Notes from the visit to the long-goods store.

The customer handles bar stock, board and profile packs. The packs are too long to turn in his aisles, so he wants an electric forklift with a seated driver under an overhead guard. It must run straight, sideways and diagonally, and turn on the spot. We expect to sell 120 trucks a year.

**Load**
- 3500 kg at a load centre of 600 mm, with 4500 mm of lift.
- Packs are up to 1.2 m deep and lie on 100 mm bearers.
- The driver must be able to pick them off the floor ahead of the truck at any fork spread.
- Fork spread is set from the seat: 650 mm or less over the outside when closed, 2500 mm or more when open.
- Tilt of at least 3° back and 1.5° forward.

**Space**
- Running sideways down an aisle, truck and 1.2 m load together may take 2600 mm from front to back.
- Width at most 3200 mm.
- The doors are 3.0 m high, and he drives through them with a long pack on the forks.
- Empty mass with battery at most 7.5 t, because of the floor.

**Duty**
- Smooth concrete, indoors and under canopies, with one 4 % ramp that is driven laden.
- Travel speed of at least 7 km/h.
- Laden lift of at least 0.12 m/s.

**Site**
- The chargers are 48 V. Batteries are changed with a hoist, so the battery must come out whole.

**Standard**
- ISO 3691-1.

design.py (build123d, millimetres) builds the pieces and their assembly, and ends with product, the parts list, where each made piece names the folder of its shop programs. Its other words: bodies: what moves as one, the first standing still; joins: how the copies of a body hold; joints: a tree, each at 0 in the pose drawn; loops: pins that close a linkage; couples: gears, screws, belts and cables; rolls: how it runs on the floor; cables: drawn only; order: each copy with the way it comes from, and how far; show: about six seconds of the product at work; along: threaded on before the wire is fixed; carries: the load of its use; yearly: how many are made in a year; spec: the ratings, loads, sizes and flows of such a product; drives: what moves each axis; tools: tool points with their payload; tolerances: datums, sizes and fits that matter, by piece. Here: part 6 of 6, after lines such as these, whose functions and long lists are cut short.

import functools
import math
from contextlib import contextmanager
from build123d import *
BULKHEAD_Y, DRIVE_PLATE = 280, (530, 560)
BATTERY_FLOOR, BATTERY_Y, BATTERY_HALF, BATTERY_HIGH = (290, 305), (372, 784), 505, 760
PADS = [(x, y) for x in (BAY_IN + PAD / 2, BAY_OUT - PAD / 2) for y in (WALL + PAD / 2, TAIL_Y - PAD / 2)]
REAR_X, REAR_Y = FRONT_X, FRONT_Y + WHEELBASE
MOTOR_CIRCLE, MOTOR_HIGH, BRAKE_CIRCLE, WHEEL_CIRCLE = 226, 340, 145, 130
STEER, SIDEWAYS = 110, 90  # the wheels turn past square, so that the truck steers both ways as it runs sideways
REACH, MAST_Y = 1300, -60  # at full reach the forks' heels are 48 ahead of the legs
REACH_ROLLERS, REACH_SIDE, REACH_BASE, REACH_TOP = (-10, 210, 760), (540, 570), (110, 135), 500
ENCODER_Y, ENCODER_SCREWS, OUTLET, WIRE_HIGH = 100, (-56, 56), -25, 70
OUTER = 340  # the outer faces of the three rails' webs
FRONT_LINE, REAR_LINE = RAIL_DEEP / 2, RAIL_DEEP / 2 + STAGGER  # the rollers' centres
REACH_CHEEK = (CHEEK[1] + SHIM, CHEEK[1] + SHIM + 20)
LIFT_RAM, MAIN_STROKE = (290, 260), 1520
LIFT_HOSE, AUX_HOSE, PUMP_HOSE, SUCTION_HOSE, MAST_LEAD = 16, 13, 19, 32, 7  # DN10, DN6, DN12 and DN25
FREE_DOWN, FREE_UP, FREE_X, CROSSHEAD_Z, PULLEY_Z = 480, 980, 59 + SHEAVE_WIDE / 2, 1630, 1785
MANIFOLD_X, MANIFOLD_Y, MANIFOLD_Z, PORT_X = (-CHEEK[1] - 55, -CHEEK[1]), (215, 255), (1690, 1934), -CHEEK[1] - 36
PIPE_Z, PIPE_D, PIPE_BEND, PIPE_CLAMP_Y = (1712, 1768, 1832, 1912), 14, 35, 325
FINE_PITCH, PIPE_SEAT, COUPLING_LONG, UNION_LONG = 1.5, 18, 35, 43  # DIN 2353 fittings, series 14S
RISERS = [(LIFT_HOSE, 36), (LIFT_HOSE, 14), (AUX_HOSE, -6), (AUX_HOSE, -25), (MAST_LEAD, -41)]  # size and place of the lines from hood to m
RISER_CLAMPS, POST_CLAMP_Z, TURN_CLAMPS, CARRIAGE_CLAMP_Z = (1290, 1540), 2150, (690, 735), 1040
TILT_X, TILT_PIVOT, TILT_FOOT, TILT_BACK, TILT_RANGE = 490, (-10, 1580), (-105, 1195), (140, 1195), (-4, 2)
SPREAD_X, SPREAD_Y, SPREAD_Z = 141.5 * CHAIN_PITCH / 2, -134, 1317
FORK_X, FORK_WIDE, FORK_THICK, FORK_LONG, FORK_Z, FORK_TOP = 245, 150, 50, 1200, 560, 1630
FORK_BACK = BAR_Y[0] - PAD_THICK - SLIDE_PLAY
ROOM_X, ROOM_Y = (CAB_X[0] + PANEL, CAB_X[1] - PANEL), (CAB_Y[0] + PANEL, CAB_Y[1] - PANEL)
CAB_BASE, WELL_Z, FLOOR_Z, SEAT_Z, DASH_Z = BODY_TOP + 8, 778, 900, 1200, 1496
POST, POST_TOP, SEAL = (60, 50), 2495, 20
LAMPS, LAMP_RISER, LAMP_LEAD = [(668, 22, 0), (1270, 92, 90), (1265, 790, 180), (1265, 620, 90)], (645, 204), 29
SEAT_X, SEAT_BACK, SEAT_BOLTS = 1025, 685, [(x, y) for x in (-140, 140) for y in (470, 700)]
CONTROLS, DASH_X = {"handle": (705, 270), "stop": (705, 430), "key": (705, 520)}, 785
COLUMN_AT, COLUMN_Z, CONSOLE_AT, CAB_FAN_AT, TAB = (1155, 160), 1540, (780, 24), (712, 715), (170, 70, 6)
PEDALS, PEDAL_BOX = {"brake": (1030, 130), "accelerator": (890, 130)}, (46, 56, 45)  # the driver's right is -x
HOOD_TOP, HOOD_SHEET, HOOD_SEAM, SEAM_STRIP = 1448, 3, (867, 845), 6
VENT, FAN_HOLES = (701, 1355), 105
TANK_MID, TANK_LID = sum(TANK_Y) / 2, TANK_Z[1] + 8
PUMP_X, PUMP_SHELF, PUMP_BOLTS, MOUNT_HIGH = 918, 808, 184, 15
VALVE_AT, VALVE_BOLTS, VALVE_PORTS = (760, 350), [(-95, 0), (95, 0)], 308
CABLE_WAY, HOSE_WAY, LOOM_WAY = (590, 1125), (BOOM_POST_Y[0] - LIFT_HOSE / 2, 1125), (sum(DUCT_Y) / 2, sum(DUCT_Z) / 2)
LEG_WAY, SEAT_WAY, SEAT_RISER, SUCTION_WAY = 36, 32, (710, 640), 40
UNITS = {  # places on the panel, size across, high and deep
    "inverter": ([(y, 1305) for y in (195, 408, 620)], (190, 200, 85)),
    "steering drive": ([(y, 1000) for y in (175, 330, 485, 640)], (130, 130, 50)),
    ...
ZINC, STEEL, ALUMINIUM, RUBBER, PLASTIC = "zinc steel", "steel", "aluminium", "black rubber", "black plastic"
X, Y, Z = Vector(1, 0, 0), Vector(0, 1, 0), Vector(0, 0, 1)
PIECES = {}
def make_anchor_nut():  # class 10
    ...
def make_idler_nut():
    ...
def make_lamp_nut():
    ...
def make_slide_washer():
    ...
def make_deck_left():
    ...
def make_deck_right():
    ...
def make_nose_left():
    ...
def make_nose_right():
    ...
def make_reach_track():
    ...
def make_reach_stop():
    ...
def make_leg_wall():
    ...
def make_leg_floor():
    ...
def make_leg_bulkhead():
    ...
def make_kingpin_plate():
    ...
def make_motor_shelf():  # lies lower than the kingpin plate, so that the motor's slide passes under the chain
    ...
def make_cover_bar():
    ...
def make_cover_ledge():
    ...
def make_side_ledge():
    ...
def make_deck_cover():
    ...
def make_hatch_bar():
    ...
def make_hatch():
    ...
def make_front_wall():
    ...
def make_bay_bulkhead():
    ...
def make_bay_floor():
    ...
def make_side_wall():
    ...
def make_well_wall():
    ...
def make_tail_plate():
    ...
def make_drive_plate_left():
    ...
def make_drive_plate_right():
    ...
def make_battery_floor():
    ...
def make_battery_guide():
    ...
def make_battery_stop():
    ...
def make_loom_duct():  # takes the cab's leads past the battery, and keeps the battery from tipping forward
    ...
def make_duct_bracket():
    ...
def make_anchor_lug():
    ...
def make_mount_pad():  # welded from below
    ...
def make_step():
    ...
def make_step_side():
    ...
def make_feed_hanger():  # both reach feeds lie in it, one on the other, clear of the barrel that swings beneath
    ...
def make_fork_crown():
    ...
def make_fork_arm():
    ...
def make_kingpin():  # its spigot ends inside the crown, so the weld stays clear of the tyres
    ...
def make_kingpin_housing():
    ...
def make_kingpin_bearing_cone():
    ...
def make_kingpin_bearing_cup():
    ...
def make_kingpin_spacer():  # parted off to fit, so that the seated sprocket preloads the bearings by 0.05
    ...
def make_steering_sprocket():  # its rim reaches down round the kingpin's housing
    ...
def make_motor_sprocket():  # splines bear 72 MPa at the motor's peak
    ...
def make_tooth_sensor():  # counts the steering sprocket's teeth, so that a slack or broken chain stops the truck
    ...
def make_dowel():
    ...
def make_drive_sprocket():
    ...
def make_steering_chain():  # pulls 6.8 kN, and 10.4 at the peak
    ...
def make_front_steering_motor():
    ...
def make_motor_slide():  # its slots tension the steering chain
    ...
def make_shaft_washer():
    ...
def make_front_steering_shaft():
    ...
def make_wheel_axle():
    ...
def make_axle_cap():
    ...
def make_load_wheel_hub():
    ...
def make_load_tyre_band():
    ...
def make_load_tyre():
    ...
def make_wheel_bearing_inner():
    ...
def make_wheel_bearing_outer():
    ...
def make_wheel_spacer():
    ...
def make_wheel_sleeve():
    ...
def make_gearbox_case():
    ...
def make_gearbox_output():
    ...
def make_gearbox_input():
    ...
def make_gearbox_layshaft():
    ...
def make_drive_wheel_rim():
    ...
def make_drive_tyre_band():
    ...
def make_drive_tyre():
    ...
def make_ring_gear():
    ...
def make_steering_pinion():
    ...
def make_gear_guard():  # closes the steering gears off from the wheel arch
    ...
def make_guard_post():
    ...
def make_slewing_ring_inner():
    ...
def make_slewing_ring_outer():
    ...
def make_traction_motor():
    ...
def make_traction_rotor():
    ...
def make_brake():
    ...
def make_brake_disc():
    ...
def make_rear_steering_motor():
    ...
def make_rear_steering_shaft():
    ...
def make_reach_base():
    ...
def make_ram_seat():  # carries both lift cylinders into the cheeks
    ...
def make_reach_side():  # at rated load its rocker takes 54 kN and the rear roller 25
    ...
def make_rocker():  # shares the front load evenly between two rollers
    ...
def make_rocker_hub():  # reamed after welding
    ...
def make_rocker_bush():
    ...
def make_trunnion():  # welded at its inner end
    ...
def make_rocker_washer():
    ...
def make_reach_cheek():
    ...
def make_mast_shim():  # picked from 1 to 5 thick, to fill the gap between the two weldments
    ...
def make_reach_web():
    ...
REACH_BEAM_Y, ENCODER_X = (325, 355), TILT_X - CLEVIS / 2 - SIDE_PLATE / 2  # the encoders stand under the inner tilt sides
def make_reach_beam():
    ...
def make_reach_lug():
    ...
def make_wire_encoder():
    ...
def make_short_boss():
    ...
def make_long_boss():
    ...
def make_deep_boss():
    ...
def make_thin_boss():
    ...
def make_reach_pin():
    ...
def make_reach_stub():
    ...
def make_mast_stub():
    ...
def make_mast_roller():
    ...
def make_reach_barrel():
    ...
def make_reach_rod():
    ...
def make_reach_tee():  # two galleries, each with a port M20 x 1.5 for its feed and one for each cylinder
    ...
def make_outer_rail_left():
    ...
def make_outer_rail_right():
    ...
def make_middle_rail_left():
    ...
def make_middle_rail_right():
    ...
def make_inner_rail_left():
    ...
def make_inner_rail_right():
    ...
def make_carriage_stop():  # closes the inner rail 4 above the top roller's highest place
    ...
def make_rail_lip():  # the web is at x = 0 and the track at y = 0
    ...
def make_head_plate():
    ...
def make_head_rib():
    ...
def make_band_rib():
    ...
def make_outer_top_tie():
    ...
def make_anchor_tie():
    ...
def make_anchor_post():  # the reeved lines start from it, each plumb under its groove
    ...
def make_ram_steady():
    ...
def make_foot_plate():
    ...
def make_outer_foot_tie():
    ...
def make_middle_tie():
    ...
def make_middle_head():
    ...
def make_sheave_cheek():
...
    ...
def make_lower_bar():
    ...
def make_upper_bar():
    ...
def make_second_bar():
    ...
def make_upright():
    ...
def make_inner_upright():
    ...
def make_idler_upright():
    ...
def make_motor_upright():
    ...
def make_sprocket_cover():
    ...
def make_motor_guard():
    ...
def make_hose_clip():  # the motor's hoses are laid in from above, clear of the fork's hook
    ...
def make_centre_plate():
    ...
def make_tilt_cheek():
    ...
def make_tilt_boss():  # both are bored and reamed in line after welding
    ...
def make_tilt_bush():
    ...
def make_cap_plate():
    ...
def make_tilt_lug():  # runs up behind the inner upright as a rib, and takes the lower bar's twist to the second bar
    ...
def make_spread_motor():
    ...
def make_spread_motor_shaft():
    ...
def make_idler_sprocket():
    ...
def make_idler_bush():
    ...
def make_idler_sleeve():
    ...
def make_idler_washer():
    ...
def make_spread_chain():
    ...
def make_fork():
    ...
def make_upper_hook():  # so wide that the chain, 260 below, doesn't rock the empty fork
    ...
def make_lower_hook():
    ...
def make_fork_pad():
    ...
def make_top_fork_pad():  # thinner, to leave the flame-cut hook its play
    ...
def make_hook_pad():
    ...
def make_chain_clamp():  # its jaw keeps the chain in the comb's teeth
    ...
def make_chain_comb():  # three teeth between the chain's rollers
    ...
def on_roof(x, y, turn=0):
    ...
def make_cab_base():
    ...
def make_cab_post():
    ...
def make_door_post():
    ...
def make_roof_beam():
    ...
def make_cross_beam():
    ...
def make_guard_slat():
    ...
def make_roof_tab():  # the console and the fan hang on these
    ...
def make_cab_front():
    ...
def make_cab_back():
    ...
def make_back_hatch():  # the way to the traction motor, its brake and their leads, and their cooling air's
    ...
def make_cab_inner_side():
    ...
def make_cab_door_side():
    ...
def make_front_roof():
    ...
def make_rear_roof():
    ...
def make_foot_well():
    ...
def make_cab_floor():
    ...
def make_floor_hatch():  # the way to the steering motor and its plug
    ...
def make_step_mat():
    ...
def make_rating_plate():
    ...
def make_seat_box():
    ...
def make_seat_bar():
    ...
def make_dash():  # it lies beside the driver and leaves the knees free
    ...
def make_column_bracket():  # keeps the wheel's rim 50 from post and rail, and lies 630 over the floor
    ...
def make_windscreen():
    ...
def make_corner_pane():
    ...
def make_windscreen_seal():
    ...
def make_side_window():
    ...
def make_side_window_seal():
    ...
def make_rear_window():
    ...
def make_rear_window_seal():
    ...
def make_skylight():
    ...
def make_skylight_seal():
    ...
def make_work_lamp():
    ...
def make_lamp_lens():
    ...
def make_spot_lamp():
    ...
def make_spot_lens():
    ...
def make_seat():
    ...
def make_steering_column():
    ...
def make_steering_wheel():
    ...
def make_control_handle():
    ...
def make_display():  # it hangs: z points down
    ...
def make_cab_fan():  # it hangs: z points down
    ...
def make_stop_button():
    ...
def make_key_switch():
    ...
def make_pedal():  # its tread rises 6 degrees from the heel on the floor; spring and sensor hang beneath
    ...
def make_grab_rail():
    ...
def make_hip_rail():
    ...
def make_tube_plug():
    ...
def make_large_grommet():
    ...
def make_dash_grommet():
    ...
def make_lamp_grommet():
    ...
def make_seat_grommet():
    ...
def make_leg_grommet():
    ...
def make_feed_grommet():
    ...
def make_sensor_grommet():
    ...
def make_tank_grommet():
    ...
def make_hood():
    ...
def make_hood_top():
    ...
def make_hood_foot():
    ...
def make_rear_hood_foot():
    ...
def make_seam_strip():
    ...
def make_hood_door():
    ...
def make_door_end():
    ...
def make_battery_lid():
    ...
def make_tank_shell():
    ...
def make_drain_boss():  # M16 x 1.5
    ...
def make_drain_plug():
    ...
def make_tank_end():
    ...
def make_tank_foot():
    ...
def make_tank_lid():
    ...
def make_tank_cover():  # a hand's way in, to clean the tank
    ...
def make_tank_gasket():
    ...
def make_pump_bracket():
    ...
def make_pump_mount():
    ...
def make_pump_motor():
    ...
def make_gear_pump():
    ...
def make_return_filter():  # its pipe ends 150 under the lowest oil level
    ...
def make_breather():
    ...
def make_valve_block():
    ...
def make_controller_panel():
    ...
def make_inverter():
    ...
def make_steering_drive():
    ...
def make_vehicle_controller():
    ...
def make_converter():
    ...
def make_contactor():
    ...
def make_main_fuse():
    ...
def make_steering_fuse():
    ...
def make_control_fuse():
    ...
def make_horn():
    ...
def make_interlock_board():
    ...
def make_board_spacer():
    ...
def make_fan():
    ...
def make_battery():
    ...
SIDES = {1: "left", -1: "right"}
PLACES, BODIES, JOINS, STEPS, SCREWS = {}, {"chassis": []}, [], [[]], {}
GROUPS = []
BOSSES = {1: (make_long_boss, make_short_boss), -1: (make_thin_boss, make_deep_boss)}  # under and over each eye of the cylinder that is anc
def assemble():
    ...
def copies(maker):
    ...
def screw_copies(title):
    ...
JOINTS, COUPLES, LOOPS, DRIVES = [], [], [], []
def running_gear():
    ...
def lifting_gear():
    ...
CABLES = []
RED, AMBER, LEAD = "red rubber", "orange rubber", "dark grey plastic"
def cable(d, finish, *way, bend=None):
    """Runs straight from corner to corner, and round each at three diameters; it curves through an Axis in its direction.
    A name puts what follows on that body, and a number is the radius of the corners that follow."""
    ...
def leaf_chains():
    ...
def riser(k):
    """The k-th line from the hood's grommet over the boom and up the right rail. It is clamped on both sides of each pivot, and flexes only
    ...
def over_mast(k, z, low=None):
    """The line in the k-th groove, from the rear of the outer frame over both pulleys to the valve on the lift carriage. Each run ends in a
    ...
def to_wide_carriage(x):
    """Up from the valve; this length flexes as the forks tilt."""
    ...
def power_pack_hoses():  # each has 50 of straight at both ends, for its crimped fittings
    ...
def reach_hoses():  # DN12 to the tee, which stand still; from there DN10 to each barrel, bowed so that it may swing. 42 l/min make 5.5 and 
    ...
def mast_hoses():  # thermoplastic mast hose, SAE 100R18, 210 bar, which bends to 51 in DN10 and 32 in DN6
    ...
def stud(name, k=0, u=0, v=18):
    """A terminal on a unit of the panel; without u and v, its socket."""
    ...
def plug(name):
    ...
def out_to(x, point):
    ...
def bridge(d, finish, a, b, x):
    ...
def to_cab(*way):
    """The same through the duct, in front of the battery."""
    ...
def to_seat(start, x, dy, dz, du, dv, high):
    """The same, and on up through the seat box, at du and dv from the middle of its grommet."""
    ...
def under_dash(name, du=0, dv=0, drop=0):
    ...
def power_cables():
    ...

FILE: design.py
def signal_cables():
    controller, brake = stud("controller"), DRIVE_PLATE[1] + MOTOR_HIGH + 68
    bridge(10, LEAD, stud("converter"), plug("supply"), -720)
    bridge(5, LEAD, controller, stud("horn", 0, 0, 0), -692)
    bridge(9, LEAD, plug("controller"), controller, -732)
    bridge(6, LEAD, plug("contactor"), stud("contactor", 0, 18, 0) + X * 12, -716)
    cable(6, LEAD, plug("fan"), out_to(-700, plug("fan")), (-700, 70, 915), (-700, 70, VENT[1] - 50), (-VENT[0] + 52, HOOD_SHEET + 41, VENT[1] - 35))
    cable(7, LEAD, plug("brake right"), out_to(-745, plug("brake right")), (-745, 505, 1010), (-REAR_X, REAR_Y - 50, 1010), (-REAR_X, REAR_Y - 50, brake))
    cable(7, LEAD, *to_cab(plug("brake left"), -700, 16, -7, 750), (750, 490, LOOM_WAY[1]), (750, 490, 1020), (REAR_X, REAR_Y - 50, 1020), (REAR_X, REAR_Y - 50, brake))
    drives, inverters = ([stud(name, k) - X * 3.5 for k in range(len(UNITS[name][0]))] for name in ("steering drive", "inverter"))
    cable(7, LEAD, controller, out_to(-705, controller), (-705, 110, 940), drives[0] - Y * 70, drives[3] + Y * 105, inverters[2] + Y * 125, inverters[0])  # CAN
    cable(6, LEAD, inverters[0], out_to(-PUMP_X, inverters[0]), (-PUMP_X, TANK_MID + 60, PUMP_SHELF + MOUNT_HIGH + 380))
    cable(6, LEAD, inverters[2], out_to(-REAR_X, inverters[2]), (-REAR_X, REAR_Y + 93, 1200), (-REAR_X, REAR_Y + 93, brake - 68))
    cable(6, LEAD, *to_cab(inverters[1], -785, 14, 7, 735), (735, REAR_Y + 93, LOOM_WAY[1] + 7), (735, REAR_Y + 93, 1000), (REAR_X, REAR_Y + 93, 1000), (REAR_X, REAR_Y + 93, brake - 68))
    coils = DRIVE_PLATE[1] + 150 + 4
    cable(8, LEAD, controller, out_to(-712, controller), (-690, 250, 760), (-670, VALVE_AT[1] + 28, coils), (-VALVE_AT[0] - 60, VALVE_AT[1] + 28, coils))
    loop, z = riser(4), MANIFOLD_Z[1] + 25
    cable(MAST_LEAD, LEAD, controller, out_to(-705, controller), (-705, HOSE_WAY[0], 930), (-705, *loop[0][1:]), *loop[1:], (*loop[-1][:2], z), (PORT_X, PIPE_LINE[-1][1], z),
          *over_mast(1, z, 580))
    mast_sensors()
    cab_leads(controller)


def mast_sensors():
    """Branches of the mast's lead, and the encoders' wires, which wind in and out."""
    level, socket, web = BATTERY_FLOOR[1] + WIRE_HIGH, BATTERY_FLOOR[1] + 35, -OUTER - 3
    plugged = lambda s, out: [(s * (ENCODER_X - out), ENCODER_Y + 100, socket), (s * (ENCODER_X - out), ENCODER_Y + 40, socket)]
    over_beam = lambda s: [(s * (ENCODER_X - 28), 290, REACH_TOP + 3), (s * (ENCODER_X - 28), sum(REACH_BEAM_Y) / 2, REACH_TOP + 3)]
    cable(6, LEAD, "reach carriage", (web, FRONT_LINE + RISERS[4][1] - 6, RISER_CLAMPS[0] - 60), (web, 20, 1150), (web, 20, 980), (-REACH_CHEEK[1] - 12, 60, 820), (-REACH_CHEEK[1] - 12, 60, 470),
          (-ENCODER_X - 28, ENCODER_Y + 100, 400), *plugged(-1, -28))
    cable(6, LEAD, "reach carriage", *plugged(-1, 28)[::-1], *over_beam(-1), *over_beam(1)[::-1], *plugged(1, 28))
    cable(6, LEAD, "lift carriage", *to_wide_carriage(-22), (-22, -82, 1117.5), (-1240, -82, 1117.5), (-SPREAD_X + 20, 15, 1180), (-SPREAD_X + 20, 15, SPREAD_Z - 38))
    cable(1, STEEL, "reach carriage", (ENCODER_X, ENCODER_Y + OUTLET, level + 8), "lift carriage", (ENCODER_X, ENCODER_Y + OUTLET, 1020))
    cable(1, STEEL, "reach carriage", (-ENCODER_X, ENCODER_Y + OUTLET + 10, level), "chassis", (-ENCODER_X, BATTERY_Y[0] - 10, level))


def cab_leads(controller):
    link = lambda *way: cable(6, LEAD, *way)
    cable(8, LEAD, *to_seat(plug("stop"), -712, 5, -7, -7, 3, DASH_Z - 65), under_dash("stop", 0, 5, 65), under_dash("stop", 0, 5))
    cable(8, LEAD, *to_seat(controller, -730, -5, -7, 2, 8, DASH_Z - 80), under_dash("handle", 0, 6, 80), under_dash("handle", 0, 6))
    link(*to_seat(plug("seat"), -678, -5, -19, 9, 1, SEAT_Z + 30), (SEAT_X - 190, SEAT_RISER[1] + 1, SEAT_Z + 30))
    wall = ROOM_Y[0] + 12
    low = FLOOR_Z - 25
    for (x, y), name, du, dv, drop in zip(PEDALS.values(), ("stop", "handle"), (0, 6), (-4, 4), (100, 55)):  # the brake pedal's contact comes by the stop button's lead
        hole = Vector(PADS[0]) + Y * dv
        link(under_dash(name, du, -5), under_dash(name, du, -5, drop), (CONTROLS[name][0] + du, hole.Y, DASH_Z - drop), hole + Z * (DASH_Z - drop - 60), hole + Z * low, (x, hole.Y, low), (x, y - PEDAL_BOX[1] / 2, low))
    (x, y), (other, _) = PEDALS.values()
    link((x - PEDAL_BOX[0] / 2, y, low), (other + PEDAL_BOX[0] / 2, y, low))
    x, y, z = COLUMN_AT[0], COLUMN_AT[1] - 28, COLUMN_Z + 22
    link(under_dash("handle", 0, -3), under_dash("handle", 0, -3, 30), (DASH_X - 60, wall, DASH_Z - 30), (x, wall, DASH_Z - 30), (x, wall, z), (x, y, z))
    x, back, high = CONSOLE_AT[0], CONSOLE_AT[1] + 46, POST_TOP - 50
    link(under_dash("handle", -7), under_dash("handle", -7, 0, 35), (*LAMP_RISER, DASH_Z - 35), (*LAMP_RISER, high + 25), (x - 70, LAMP_RISER[1], high + 25), (x - 70, back, high))
    link((x - 50, back, high), (x - 50, 240, POST_TOP - 12), (CAB_FAN_AT[0] - 50, 300, POST_TOP - 12), (CAB_FAN_AT[0] - 50, 620, POST_TOP - 12), (CAB_FAN_AT[0], CAB_FAN_AT[1] - 8, POST_TOP - 20))
    lamps = [on_roof(*lamp) * Pos(0, LAMP_LEAD) for lamp in LAMPS]
    below = [Vector(*list((lamp * Pos(0, 0, -60)).position)[:2], POST_TOP - 8) for lamp in lamps]
    leads = [(lamp * Pos(0, 0, high)).position for lamp, high in zip(lamps, (48, 48, 48, 30))]
    cable(4, LEAD, (below[0].X, below[0].Y, POST_TOP - 30), leads[0])
    for a, b in ((0, 1), (1, 3), (3, 2)):
        cable(4, LEAD, leads[a], below[a], below[b], leads[b])


if __name__ == "__main__":
    assembly = Compound(children=[
        *copies(make_tail_plate),  # Tail plate
        *copies(make_battery_floor),  # Battery floor
        *copies(make_battery_stop),  # Battery stop
        *copies(make_feed_hanger),  # Feed hanger
        *copies(make_leg_wall),  # Leg wall
        *copies(make_anchor_lug),  # Anchor lug
        *copies(make_long_boss),  # Long boss
        *copies(make_short_boss),  # Short boss
        *copies(make_reach_track),  # Reach track
        *copies(make_reach_stop),  # Reach stop
        *copies(make_battery_guide),  # Battery guide
        *copies(make_well_wall),  # Well wall
        *copies(make_duct_bracket),  # Duct bracket
        *copies(make_front_wall),  # Front wall
        *copies(make_bay_bulkhead),  # Bay bulkhead
        *copies(make_bay_floor),  # Bay floor
        *copies(make_drive_plate_left),  # Drive plate left
        *copies(make_guard_post),  # Guard post
        *copies(make_side_wall),  # Side wall
        *copies(make_mount_pad),  # Mount pad
        *copies(make_leg_floor),  # Leg floor
        *copies(make_leg_bulkhead),  # Leg bulkhead
        *copies(make_kingpin_plate),  # Kingpin plate
        *copies(make_motor_shelf),  # Motor shelf
        *copies(make_deck_left),  # Deck left
        *copies(make_cover_ledge),  # Cover ledge
        *copies(make_side_ledge),  # Side ledge
        *copies(make_cover_bar),  # Cover bar
        *copies(make_hatch_bar),  # Hatch bar
        *copies(make_nose_left),  # Nose left
        *copies(make_leg_grommet),  # Leg grommet
        *copies(make_sensor_grommet),  # Sensor grommet
        *copies(make_step_side),  # Step side
        *copies(make_step),  # Step
        *copies(make_thin_boss),  # Thin boss
        *copies(make_deep_boss),  # Deep boss
        *copies(make_drive_plate_right),  # Drive plate right
        *copies(make_deck_right),  # Deck right
        *copies(make_nose_right),  # Nose right
        *copies(make_feed_grommet),  # Feed grommet
        *copies(make_loom_duct),  # Loom duct
        *copies(make_boom_lug),  # Boom lug
        *copies(make_valve_block),  # Valve block
        *copies(make_controller_panel),  # Controller panel
        *copies(make_inverter),  # Inverter
        *copies(make_steering_drive),  # Steering drive
        *copies(make_vehicle_controller),  # Vehicle controller
        *copies(make_converter),  # Converter
        *copies(make_contactor),  # Contactor
        *copies(make_main_fuse),  # Main fuse
        *copies(make_steering_fuse),  # Steering fuse
        *copies(make_control_fuse),  # Control fuse
        *copies(make_horn),  # Horn
        *copies(make_board_spacer),  # Board spacer
        *copies(make_interlock_board),  # Interlock board
        *copies(make_fork_crown),  # Fork crown
        *copies(make_kingpin),  # Kingpin
        *copies(make_fork_arm),  # Fork arm
        *copies(make_load_wheel_hub),  # Load wheel hub
        *copies(make_load_tyre_band),  # Load tyre band
        *copies(make_load_tyre),  # Load tyre
        *copies(make_wheel_bearing_outer),  # Wheel bearing outer
        *copies(make_wheel_bearing_inner),  # Wheel bearing inner
        *copies(make_wheel_spacer),  # Wheel spacer
        *copies(make_wheel_sleeve),  # Wheel sleeve
        *copies(make_wheel_axle),  # Wheel axle
        *copies(make_axle_cap),  # Axle cap
        *copies(make_kingpin_bearing_cup),  # Kingpin bearing cup
        *copies(make_kingpin_bearing_cone),  # Kingpin bearing cone
        *copies(make_kingpin_housing),  # Kingpin housing
        *copies(make_kingpin_spacer),  # Kingpin spacer
        *copies(make_dowel),  # Dowel
        *copies(make_tooth_sensor),  # Tooth sensor
        *copies(make_front_steering_motor),  # Front steering motor
        *copies(make_front_steering_shaft),  # Front steering shaft
        *copies(make_motor_slide),  # Motor slide
        *copies(make_slide_washer),  # Slide washer
        *copies(make_steering_sprocket),  # Steering sprocket
        *copies(make_motor_sprocket),  # Motor sprocket
        *copies(make_shaft_washer),  # Shaft washer
        *copies(make_steering_chain),  # Steering chain
        *copies(make_deck_cover),  # Deck cover
        *copies(make_hatch),  # Hatch
        *copies(make_gearbox_case),  # Gearbox case
        *copies(make_gearbox_output),  # Gearbox output
        *copies(make_gearbox_layshaft),  # Gearbox layshaft
        *copies(make_gearbox_input),  # Gearbox input
        *copies(make_drive_wheel_rim),  # Drive wheel rim
        *copies(make_drive_tyre_band),  # Drive tyre band
        *copies(make_drive_tyre),  # Drive tyre
        *copies(make_gear_guard),  # Gear guard
        *copies(make_ring_gear),  # Ring gear
        *copies(make_slewing_ring_inner),  # Slewing ring inner
        *copies(make_slewing_ring_outer),  # Slewing ring outer
        *copies(make_traction_motor),  # Traction motor
        *copies(make_traction_rotor),  # Traction rotor
        *copies(make_brake),  # Brake
        *copies(make_brake_disc),  # Brake disc
        *copies(make_rear_steering_motor),  # Rear steering motor
        *copies(make_rear_steering_shaft),  # Rear steering shaft
        *copies(make_steering_pinion),  # Steering pinion
        *copies(make_tank_shell),  # Tank shell
        *copies(make_tank_end),  # Tank end
        *copies(make_tank_foot),  # Tank foot
        *copies(make_drain_boss),  # Drain boss
        *copies(make_tank_lid),  # Tank lid
        *copies(make_pump_bracket),  # Pump bracket
        *copies(make_drain_plug),  # Drain plug
        *copies(make_tank_gasket),  # Tank gasket
        *copies(make_tank_cover),  # Tank cover
        *copies(make_return_filter),  # Return filter
        *copies(make_breather),  # Breather
        *copies(make_tank_grommet),  # Tank grommet
        *copies(make_pump_mount),  # Pump mount
        *copies(make_pump_motor),  # Pump motor
        *copies(make_gear_pump),  # Gear pump
        *copies(make_reach_tee),  # Reach tee
        *copies(make_stud_coupling),  # Stud coupling
        *copies(make_reach_barrel),  # Reach barrel
        *copies(make_reach_rod),  # Reach rod
        *copies(make_reach_pin),  # Reach pin
        *copies(make_reach_base),  # Reach base
        *copies(make_reach_cheek),  # Reach cheek
        *copies(make_reach_web),  # Reach web
        *copies(make_reach_lug),  # Reach lug
        *copies(make_reach_side),  # Reach side
        *copies(make_trunnion),  # Trunnion
        *copies(make_reach_stub),  # Reach stub
        *copies(make_ram_seat),  # Ram seat
        *copies(make_reach_beam),  # Reach beam
        *copies(make_mast_roller),  # Mast roller
        *copies(make_rocker),  # Rocker
        *copies(make_rocker_hub),  # Rocker hub
        *copies(make_mast_stub),  # Mast stub
        *copies(make_rocker_bush),  # Rocker bush
        *copies(make_rocker_washer),  # Rocker washer
        *copies(make_wire_encoder),  # Wire encoder
        *copies(make_outer_top_tie),  # Outer top tie
        *copies(make_outer_rail_left),  # Outer rail left
        *copies(make_outer_rail_right),  # Outer rail right
        *copies(make_anchor_tie),  # Anchor tie
        *copies(make_outer_foot_tie),  # Outer foot tie
        *copies(make_head_plate),  # Head plate
        *copies(make_foot_plate),  # Foot plate
        *copies(make_head_rib),  # Head rib
        *copies(make_band_rib),  # Band rib
        *copies(make_anchor_post),  # Anchor post
        *copies(make_boom_bracket),  # Boom bracket
        *copies(make_boom_stub),  # Boom stub
        *copies(make_clamp_tab),  # Clamp tab
        *copies(make_middle_rail_left),  # Middle rail left
        *copies(make_rail_lip),  # Rail lip
        *copies(make_middle_rail_right),  # Middle rail right
        *copies(make_middle_head),  # Middle head
        *copies(make_pulley_hanger),  # Pulley hanger
        *copies(make_middle_tie),  # Middle tie
        *copies(make_sheave_cheek),  # Sheave cheek
        *copies(make_ram_shelf),  # Ram shelf
        *copies(make_inner_rail_left),  # Inner rail left
        *copies(make_inner_rail_right),  # Inner rail right
        *copies(make_inner_tie),  # Inner tie
        *copies(make_main_chain_tie),  # Main chain tie
        *copies(make_collar_tie),  # Collar tie
        *copies(make_ram_collar),  # Ram collar
        *copies(make_hose_tie),  # Hose tie
        *copies(make_groove_clamp),  # Groove clamp
        *copies(make_anchor_nut),  # Anchor nut
        *copies(make_chain_anchor),  # Chain anchor
        *copies(make_lower_beam),  # Lower beam
        *copies(make_roller_plate),  # Roller plate
        *copies(make_upper_beam),  # Upper beam
        *copies(make_bottom_beam),  # Bottom beam
        *copies(make_free_chain_lug),  # Free chain lug
        *copies(make_hose_arm),  # Hose arm
        *copies(make_tilt_side),  # Tilt side
        *copies(make_tilt_bridge),  # Tilt bridge
        *copies(make_hose_union),  # Hose union
        *copies(make_carriage_valve),  # Carriage valve
        *copies(make_valve_cover),  # Valve cover
        *copies(make_free_lift_barrel),  # Free lift barrel
        *copies(make_free_lift_rod),  # Free lift rod
        *copies(make_crosshead),  # Crosshead
        *copies(make_pulley_guard),  # Pulley guard
        *copies(make_hose_pulley),  # Hose pulley
        *copies(make_pulley_pin),  # Pulley pin
        *copies(make_sheave_shaft),  # Sheave shaft
        *copies(make_chain_sheave),  # Chain sheave
        *copies(make_sheave_bearing_outer),  # Sheave bearing outer
        *copies(make_sheave_bearing_inner),  # Sheave bearing inner
        *copies(make_support_ring),  # Support ring
        *copies(make_end_washer),  # End washer
        *copies(make_carriage_stop),  # Carriage stop
        *copies(make_long_chain_anchor),  # Long chain anchor
        *copies(make_sheave_pin),  # Sheave pin
        *copies(make_ram_steady),  # Ram steady
        *copies(make_lift_barrel),  # Lift barrel
        *copies(make_lift_rod),  # Lift rod
        *copies(make_pipe_manifold),  # Pipe manifold
        *copies(make_pipe_clamp),  # Pipe clamp
        *copies(make_oil_pipe),  # Oil pipe
        *copies(make_pipe_union),  # Pipe union
        *copies(make_riser_clamp),  # Riser clamp
        *copies(make_hose_strap),  # Hose strap
        *copies(make_mast_shim),  # Mast shim
        *copies(make_lower_bar),  # Lower bar
        *copies(make_inner_upright),  # Inner upright
        *copies(make_upright),  # Upright
        *copies(make_idler_upright),  # Idler upright
        *copies(make_motor_upright),  # Motor upright
        *copies(make_second_bar),  # Second bar
        *copies(make_upper_bar),  # Upper bar
        *copies(make_centre_plate),  # Centre plate
        *copies(make_tilt_cheek),  # Tilt cheek
        *copies(make_tilt_boss),  # Tilt boss
        *copies(make_tilt_lug),  # Tilt lug
        *copies(make_cap_plate),  # Cap plate
        *copies(make_motor_guard),  # Motor guard
        *copies(make_hose_clip),  # Hose clip
        *copies(make_tilt_bush),  # Tilt bush
        *copies(make_fork),  # Fork
        *copies(make_upper_hook),  # Upper hook
        *copies(make_lower_hook),  # Lower hook
        *copies(make_chain_clamp),  # Chain clamp
        *copies(make_fork_pad),  # Fork pad
        *copies(make_top_fork_pad),  # Top fork pad
        *copies(make_hook_pad),  # Hook pad
        *copies(make_spread_motor),  # Spread motor
        *copies(make_spread_motor_shaft),  # Spread motor shaft
        *copies(make_drive_sprocket),  # Drive sprocket
        *copies(make_idler_sleeve),  # Idler sleeve
        *copies(make_idler_sprocket),  # Idler sprocket
        *copies(make_idler_bush),  # Idler bush
        *copies(make_idler_washer),  # Idler washer
        *copies(make_idler_nut),  # Idler nut
        *copies(make_spread_chain),  # Spread chain
        *copies(make_chain_comb),  # Chain comb
        *copies(make_sprocket_cover),  # Sprocket cover
        *copies(make_tilt_pin),  # Tilt pin
        *copies(make_tilt_barrel),  # Tilt barrel
        *copies(make_tilt_rod),  # Tilt rod
        *copies(make_barrel_pin),  # Barrel pin
        *copies(make_rod_pin),  # Rod pin
        *copies(make_boom_post),  # Boom post
        *copies(make_boom_table),  # Boom table
        *copies(make_rear_link),  # Rear link
        *copies(make_link_bush),  # Link bush
        *copies(make_front_link),  # Front link
        *copies(make_short_clamp_tab),  # Short clamp tab
        *copies(make_cab_base),  # Cab base
        *copies(make_door_post),  # Door post
        *copies(make_cab_post),  # Cab post
        *copies(make_seat_box),  # Seat box
        *copies(make_seat_bar),  # Seat bar
        *copies(make_foot_well),  # Foot well
        *copies(make_cab_floor),  # Cab floor
        *copies(make_dash),  # Dash
        *copies(make_column_bracket),  # Column bracket

        *copies(make_roof_beam),  # Roof beam
        *copies(make_cross_beam),  # Cross beam
        *copies(make_roof_tab),  # Roof tab
        *copies(make_cab_inner_side),  # Cab inner side
        *copies(make_cab_door_side),  # Cab door side
        *copies(make_cab_front),  # Cab front
        *copies(make_cab_back),  # Cab back
        *copies(make_front_roof),  # Front roof
        *copies(make_rear_roof),  # Rear roof
        *copies(make_guard_slat),  # Guard slat
        *copies(make_hip_rail),  # Hip rail
        *copies(make_grab_rail),  # Grab rail
        *copies(make_tube_plug),  # Tube plug
        *copies(make_rating_plate),  # Rating plate
        *copies(make_step_mat),  # Step mat
        *copies(make_large_grommet),  # Large grommet
        *copies(make_dash_grommet),  # Dash grommet
        *copies(make_seat_grommet),  # Seat grommet
        *copies(make_windscreen_seal),  # Windscreen seal
        *copies(make_windscreen),  # Windscreen
        *copies(make_side_window_seal),  # Side window seal
        *copies(make_side_window),  # Side window
        *copies(make_rear_window_seal),  # Rear window seal
        *copies(make_rear_window),  # Rear window
        *copies(make_corner_pane),  # Corner pane
        *copies(make_skylight_seal),  # Skylight seal
        *copies(make_skylight),  # Skylight
        *copies(make_lamp_grommet),  # Lamp grommet
        *copies(make_work_lamp),  # Work lamp
        *copies(make_lamp_lens),  # Lamp lens
        *copies(make_lamp_nut),  # Lamp nut
        *copies(make_spot_lamp),  # Spot lamp
        *copies(make_spot_lens),  # Spot lens
        *copies(make_display),  # Display
        *copies(make_cab_fan),  # Cab fan
        *copies(make_seat),  # Seat
        *copies(make_steering_column),  # Steering column
        *copies(make_steering_wheel),  # Steering wheel
        *copies(make_control_handle),  # Control handle
        *copies(make_stop_button),  # Stop button
        *copies(make_key_switch),  # Key switch
        *copies(make_pedal),  # Pedal
        *copies(make_floor_hatch),  # Floor hatch
        *copies(make_back_hatch),  # Back hatch
        *copies(make_hood),  # Hood
        *copies(make_hood_top),  # Hood top
        *copies(make_hood_foot),  # Hood foot
        *copies(make_seam_strip),  # Seam strip
        *copies(make_rear_hood_foot),  # Rear hood foot
        *copies(make_fan),  # Fan
        *copies(make_hood_door),  # Hood door
        *copies(make_door_end),  # Door end
        *copies(make_battery),  # Battery
        *copies(make_battery_lid),  # Battery lid
        *screw_copies("Countersunk screw M6x16"),  # Countersunk screw M6x16
        *screw_copies("Countersunk screw M6x20"),  # Countersunk screw M6x20
        *screw_copies("Countersunk screw M6x25"),  # Countersunk screw M6x25
        *screw_copies("Countersunk screw M6x45"),  # Countersunk screw M6x45
        *screw_copies("Countersunk screw M8x20"),  # Countersunk screw M8x20
        *screw_copies("Countersunk screw M8x25"),  # Countersunk screw M8x25
        *screw_copies("Countersunk screw M10x25"),  # Countersunk screw M10x25
        *screw_copies("Countersunk screw M12x80"),  # Countersunk screw M12x80
        *screw_copies("Bolt M8x16"),  # Bolt M8x16
        *screw_copies("Bolt M8x20"),  # Bolt M8x20
        *screw_copies("Bolt M8x25"),  # Bolt M8x25
        *screw_copies("Bolt M10x20"),  # Bolt M10x20
        *screw_copies("Bolt M10x25"),  # Bolt M10x25
        *screw_copies("Bolt M12x25"),  # Bolt M12x25
        *screw_copies("Bolt M12x30"),  # Bolt M12x30
        *screw_copies("Bolt M12x45"),  # Bolt M12x45
        *screw_copies("Bolt M16x40"),  # Bolt M16x40
        *screw_copies("Bolt M16x70"),  # Bolt M16x70
        *screw_copies("Bolt M16x80"),  # Bolt M16x80
        *screw_copies("Bolt M20x45"),  # Bolt M20x45
        *screw_copies("Cap screw M4x20"),  # Cap screw M4x20
        *screw_copies("Cap screw M6x12"),  # Cap screw M6x12
        *screw_copies("Cap screw M6x16"),  # Cap screw M6x16
        *screw_copies("Cap screw M6x35"),  # Cap screw M6x35
        *screw_copies("Cap screw M8x16"),  # Cap screw M8x16
        *screw_copies("Cap screw M8x25"),  # Cap screw M8x25
        *screw_copies("Cap screw M8x30"),  # Cap screw M8x30
        *screw_copies("Cap screw M8x70"),  # Cap screw M8x70
        *screw_copies("Cap screw M8x75"),  # Cap screw M8x75
        *screw_copies("Cap screw M8x80"),  # Cap screw M8x80
        *screw_copies("Cap screw M8x90"),  # Cap screw M8x90
        *screw_copies("Cap screw M10x25"),  # Cap screw M10x25
        *screw_copies("Cap screw M10x35"),  # Cap screw M10x35
        *screw_copies("Cap screw M10x40"),  # Cap screw M10x40
        *screw_copies("Cap screw M12x25"),  # Cap screw M12x25
        *screw_copies("Cap screw M12x35"),  # Cap screw M12x35
        *screw_copies("Cap screw M12x55"),  # Cap screw M12x55
        *screw_copies("Cap screw M12x100"),  # Cap screw M12x100
        *screw_copies("Cap screw M16x25"),  # Cap screw M16x25
        *screw_copies("Cap screw M16x100"),  # Cap screw M16x100
        *screw_copies("Button screw M4x12"),  # Button screw M4x12
        *screw_copies("Button screw M6x10"),  # Button screw M6x10
        *screw_copies("Button screw M6x12"),  # Button screw M6x12
        *screw_copies("Button screw M6x16"),  # Button screw M6x16
        *screw_copies("Button screw M8x16"),  # Button screw M8x16
        *screw_copies("Button screw M8x30"),  # Button screw M8x30
    ])

assemble()
running_gear()
lifting_gear()
leaf_chains()
power_pack_hoses()
reach_hoses()
mast_hoses()
power_cables()
signal_cables()

product = {
    "name": "Electric multi-directional reach forklift, 3.5 t",
    "yearly": 120,

    "pieces": PIECES,
    "bodies": BODIES,
    "joins": JOINS,
    "joints": JOINTS,
    "couples": COUPLES,
    "loops": LOOPS,
    "drives": DRIVES,
    "tools": [{"on": f"Fork-{n}", "at": [s * FORK_X, MAST_Y + FORK_BACK - FORK_THICK - 600, FORK_Z], "payload_kg": 1750} for n, s in enumerate(SIDES, 1)],
    "rolls": {"along": [0, -1, 0],
              "wheels": [["traction left", "Drive tyre-1"], ["traction right", "Drive tyre-2"], ["load wheel left outer", "Load tyre-1"],
                         ["load wheel left inner", "Load tyre-2"], ["load wheel right inner", "Load tyre-3"], ["load wheel right outer", "Load tyre-4"]]},
    # 48 V, 500 A: battery, 640 A plug, 500 A fuse and 600 A contactor, 120 mm2, to the middle inverter, and 70 mm2 from there to each of the others; through a 125 A fuse, 25 mm2,
    # to the four steering drives. Laden, travel takes 390 A and lift 400; the controller holds their sum to 500. Black leads return to the battery.
    # 48 V, 15 A: from the battery's side of the contactor through control fuse and key to the converter, and on in the CAN lead to the key inputs of inverters and drives,
    # which charge their capacitors from it. The controller closes the contactor only when they report full voltage.
    # 24 V, 16.7 A at the converter's limit and 14 at most in use: 4 x 2.5 mm2 to the interlock board, whose fuses feed the controller with horn and encoders (5 A), the cab (7.5 A),
    # the brakes (7.5 A), the valves with the contactor's coil (3 A), and the fan with the seat switch (2 A). Grey cables hold both leads.
    # Pump motor and both traction motors: an inverter each, three leads of 50 mm2 for 200 A, 450 A briefly, and one for encoder and thermistor.
    # Steering motors: a 50 A drive each, and one cable for phases, brake and encoder; the front ones run inside the legs.
    # Tooth sensors: in the same cable to the front drives, which stop the truck if wheel and motor differ by a tooth.
    # Stop button: each of its contacts holds one of two 16 A relays on the board, which lie in series; either opens the contactor, applies the brakes and shuts the valves.
    # The controller feeds both coils, and does so only after their break contacts have shown that neither is welded.
    # Contactor: the controller's output, through a transistor behind the relays. Suppressors of 50 V let its coil and the brakes' die away fast.
    # Traction brakes (24 V, 2.1 A each): a third relay in their plus lead and a transistor in their minus lead; either applies them. The controller opens both
    # at every standstill and on a fault, and reads back that both have opened before it drives again.
    # Brake pedal, left of the accelerator: the motors brake by its sensor; at full travel its contact opens that relay and that transistor.
    # Seat switch: an input of the controller, which stops travel, steering, pump and valves and applies the brakes when the seat is left.
    # Handle, overhead console, steering column and pedals: CAN and 24 V from the controller. The lamps, 91 W, and the cab's fan are switched at the console.
    # Horn, valve coils and the diverter on the lift carriage: drivers of the controller; that lead runs with the hoses over the boom and the mast.
    # Encoders of fork height, reach and spread: CAN and 24 V in the same lead. By them the controller slows the axes before their ends, slows travel with the mast
    # up or out, and keeps spread forks above the legs until the mast is fully out.
    # All leads to the cab's side run in the duct; only the two on the battery's plug cross its way out.
    "cables": CABLES,
    "order": GROUPS + STEPS[0],
    # Each kingpin and its sprocket are screwed together on the bench, reamed through both for the four dowels, and kept as a pair.
    "tolerances": {"together": [["Kingpin", "Steering sprocket"]]},
    "show": [
        {"move": {"roll": 500, "reach": REACH, "tilt": TILT_RANGE[1]}, "seconds": 1.2},
        {"move": {"free lift": -FREE_DOWN}, "seconds": 0.5},
        {"move": {"free lift": FREE_UP, "tilt": TILT_RANGE[0]}, "seconds": 1},
        {"move": {"lift": MAIN_STROKE, "spread": 1200}, "seconds": 1.2},
        {"move": {"lift": 0, "free lift": 0, "tilt": 0, "reach": 0}, "seconds": 1.4},
        *[{"move": {f"{end} steering {side}": s * (way * SIDEWAYS + curve) for s, side in SIDES.items() for end, way in (("front", -1), ("rear", 1))}, "seconds": 0.6}
          for curve in (0, STEER - SIDEWAYS)],
    ],
    "carries": [{"on": ["Fork-1", "Fork-2"], "newtons": 34300}, {"on": ["Seat-1"], "newtons": 1000}],
    "spec": {"grams": 6370000, "size": [None, 2300, 2674], "volts": 48,
             "flows": [{"of": "hydraulic oil", "bar": 200, "in": [PORT_X, MAST_Y + MANIFOLD_Y[0] - COUPLING_LONG + 2, z],
                        "out": [PIPE_LINE[-1][0] + UNION_LONG - 2, MAST_Y + PIPE_LINE[-1][1], z], "bore": 8} for z in PIPE_Z]},
}
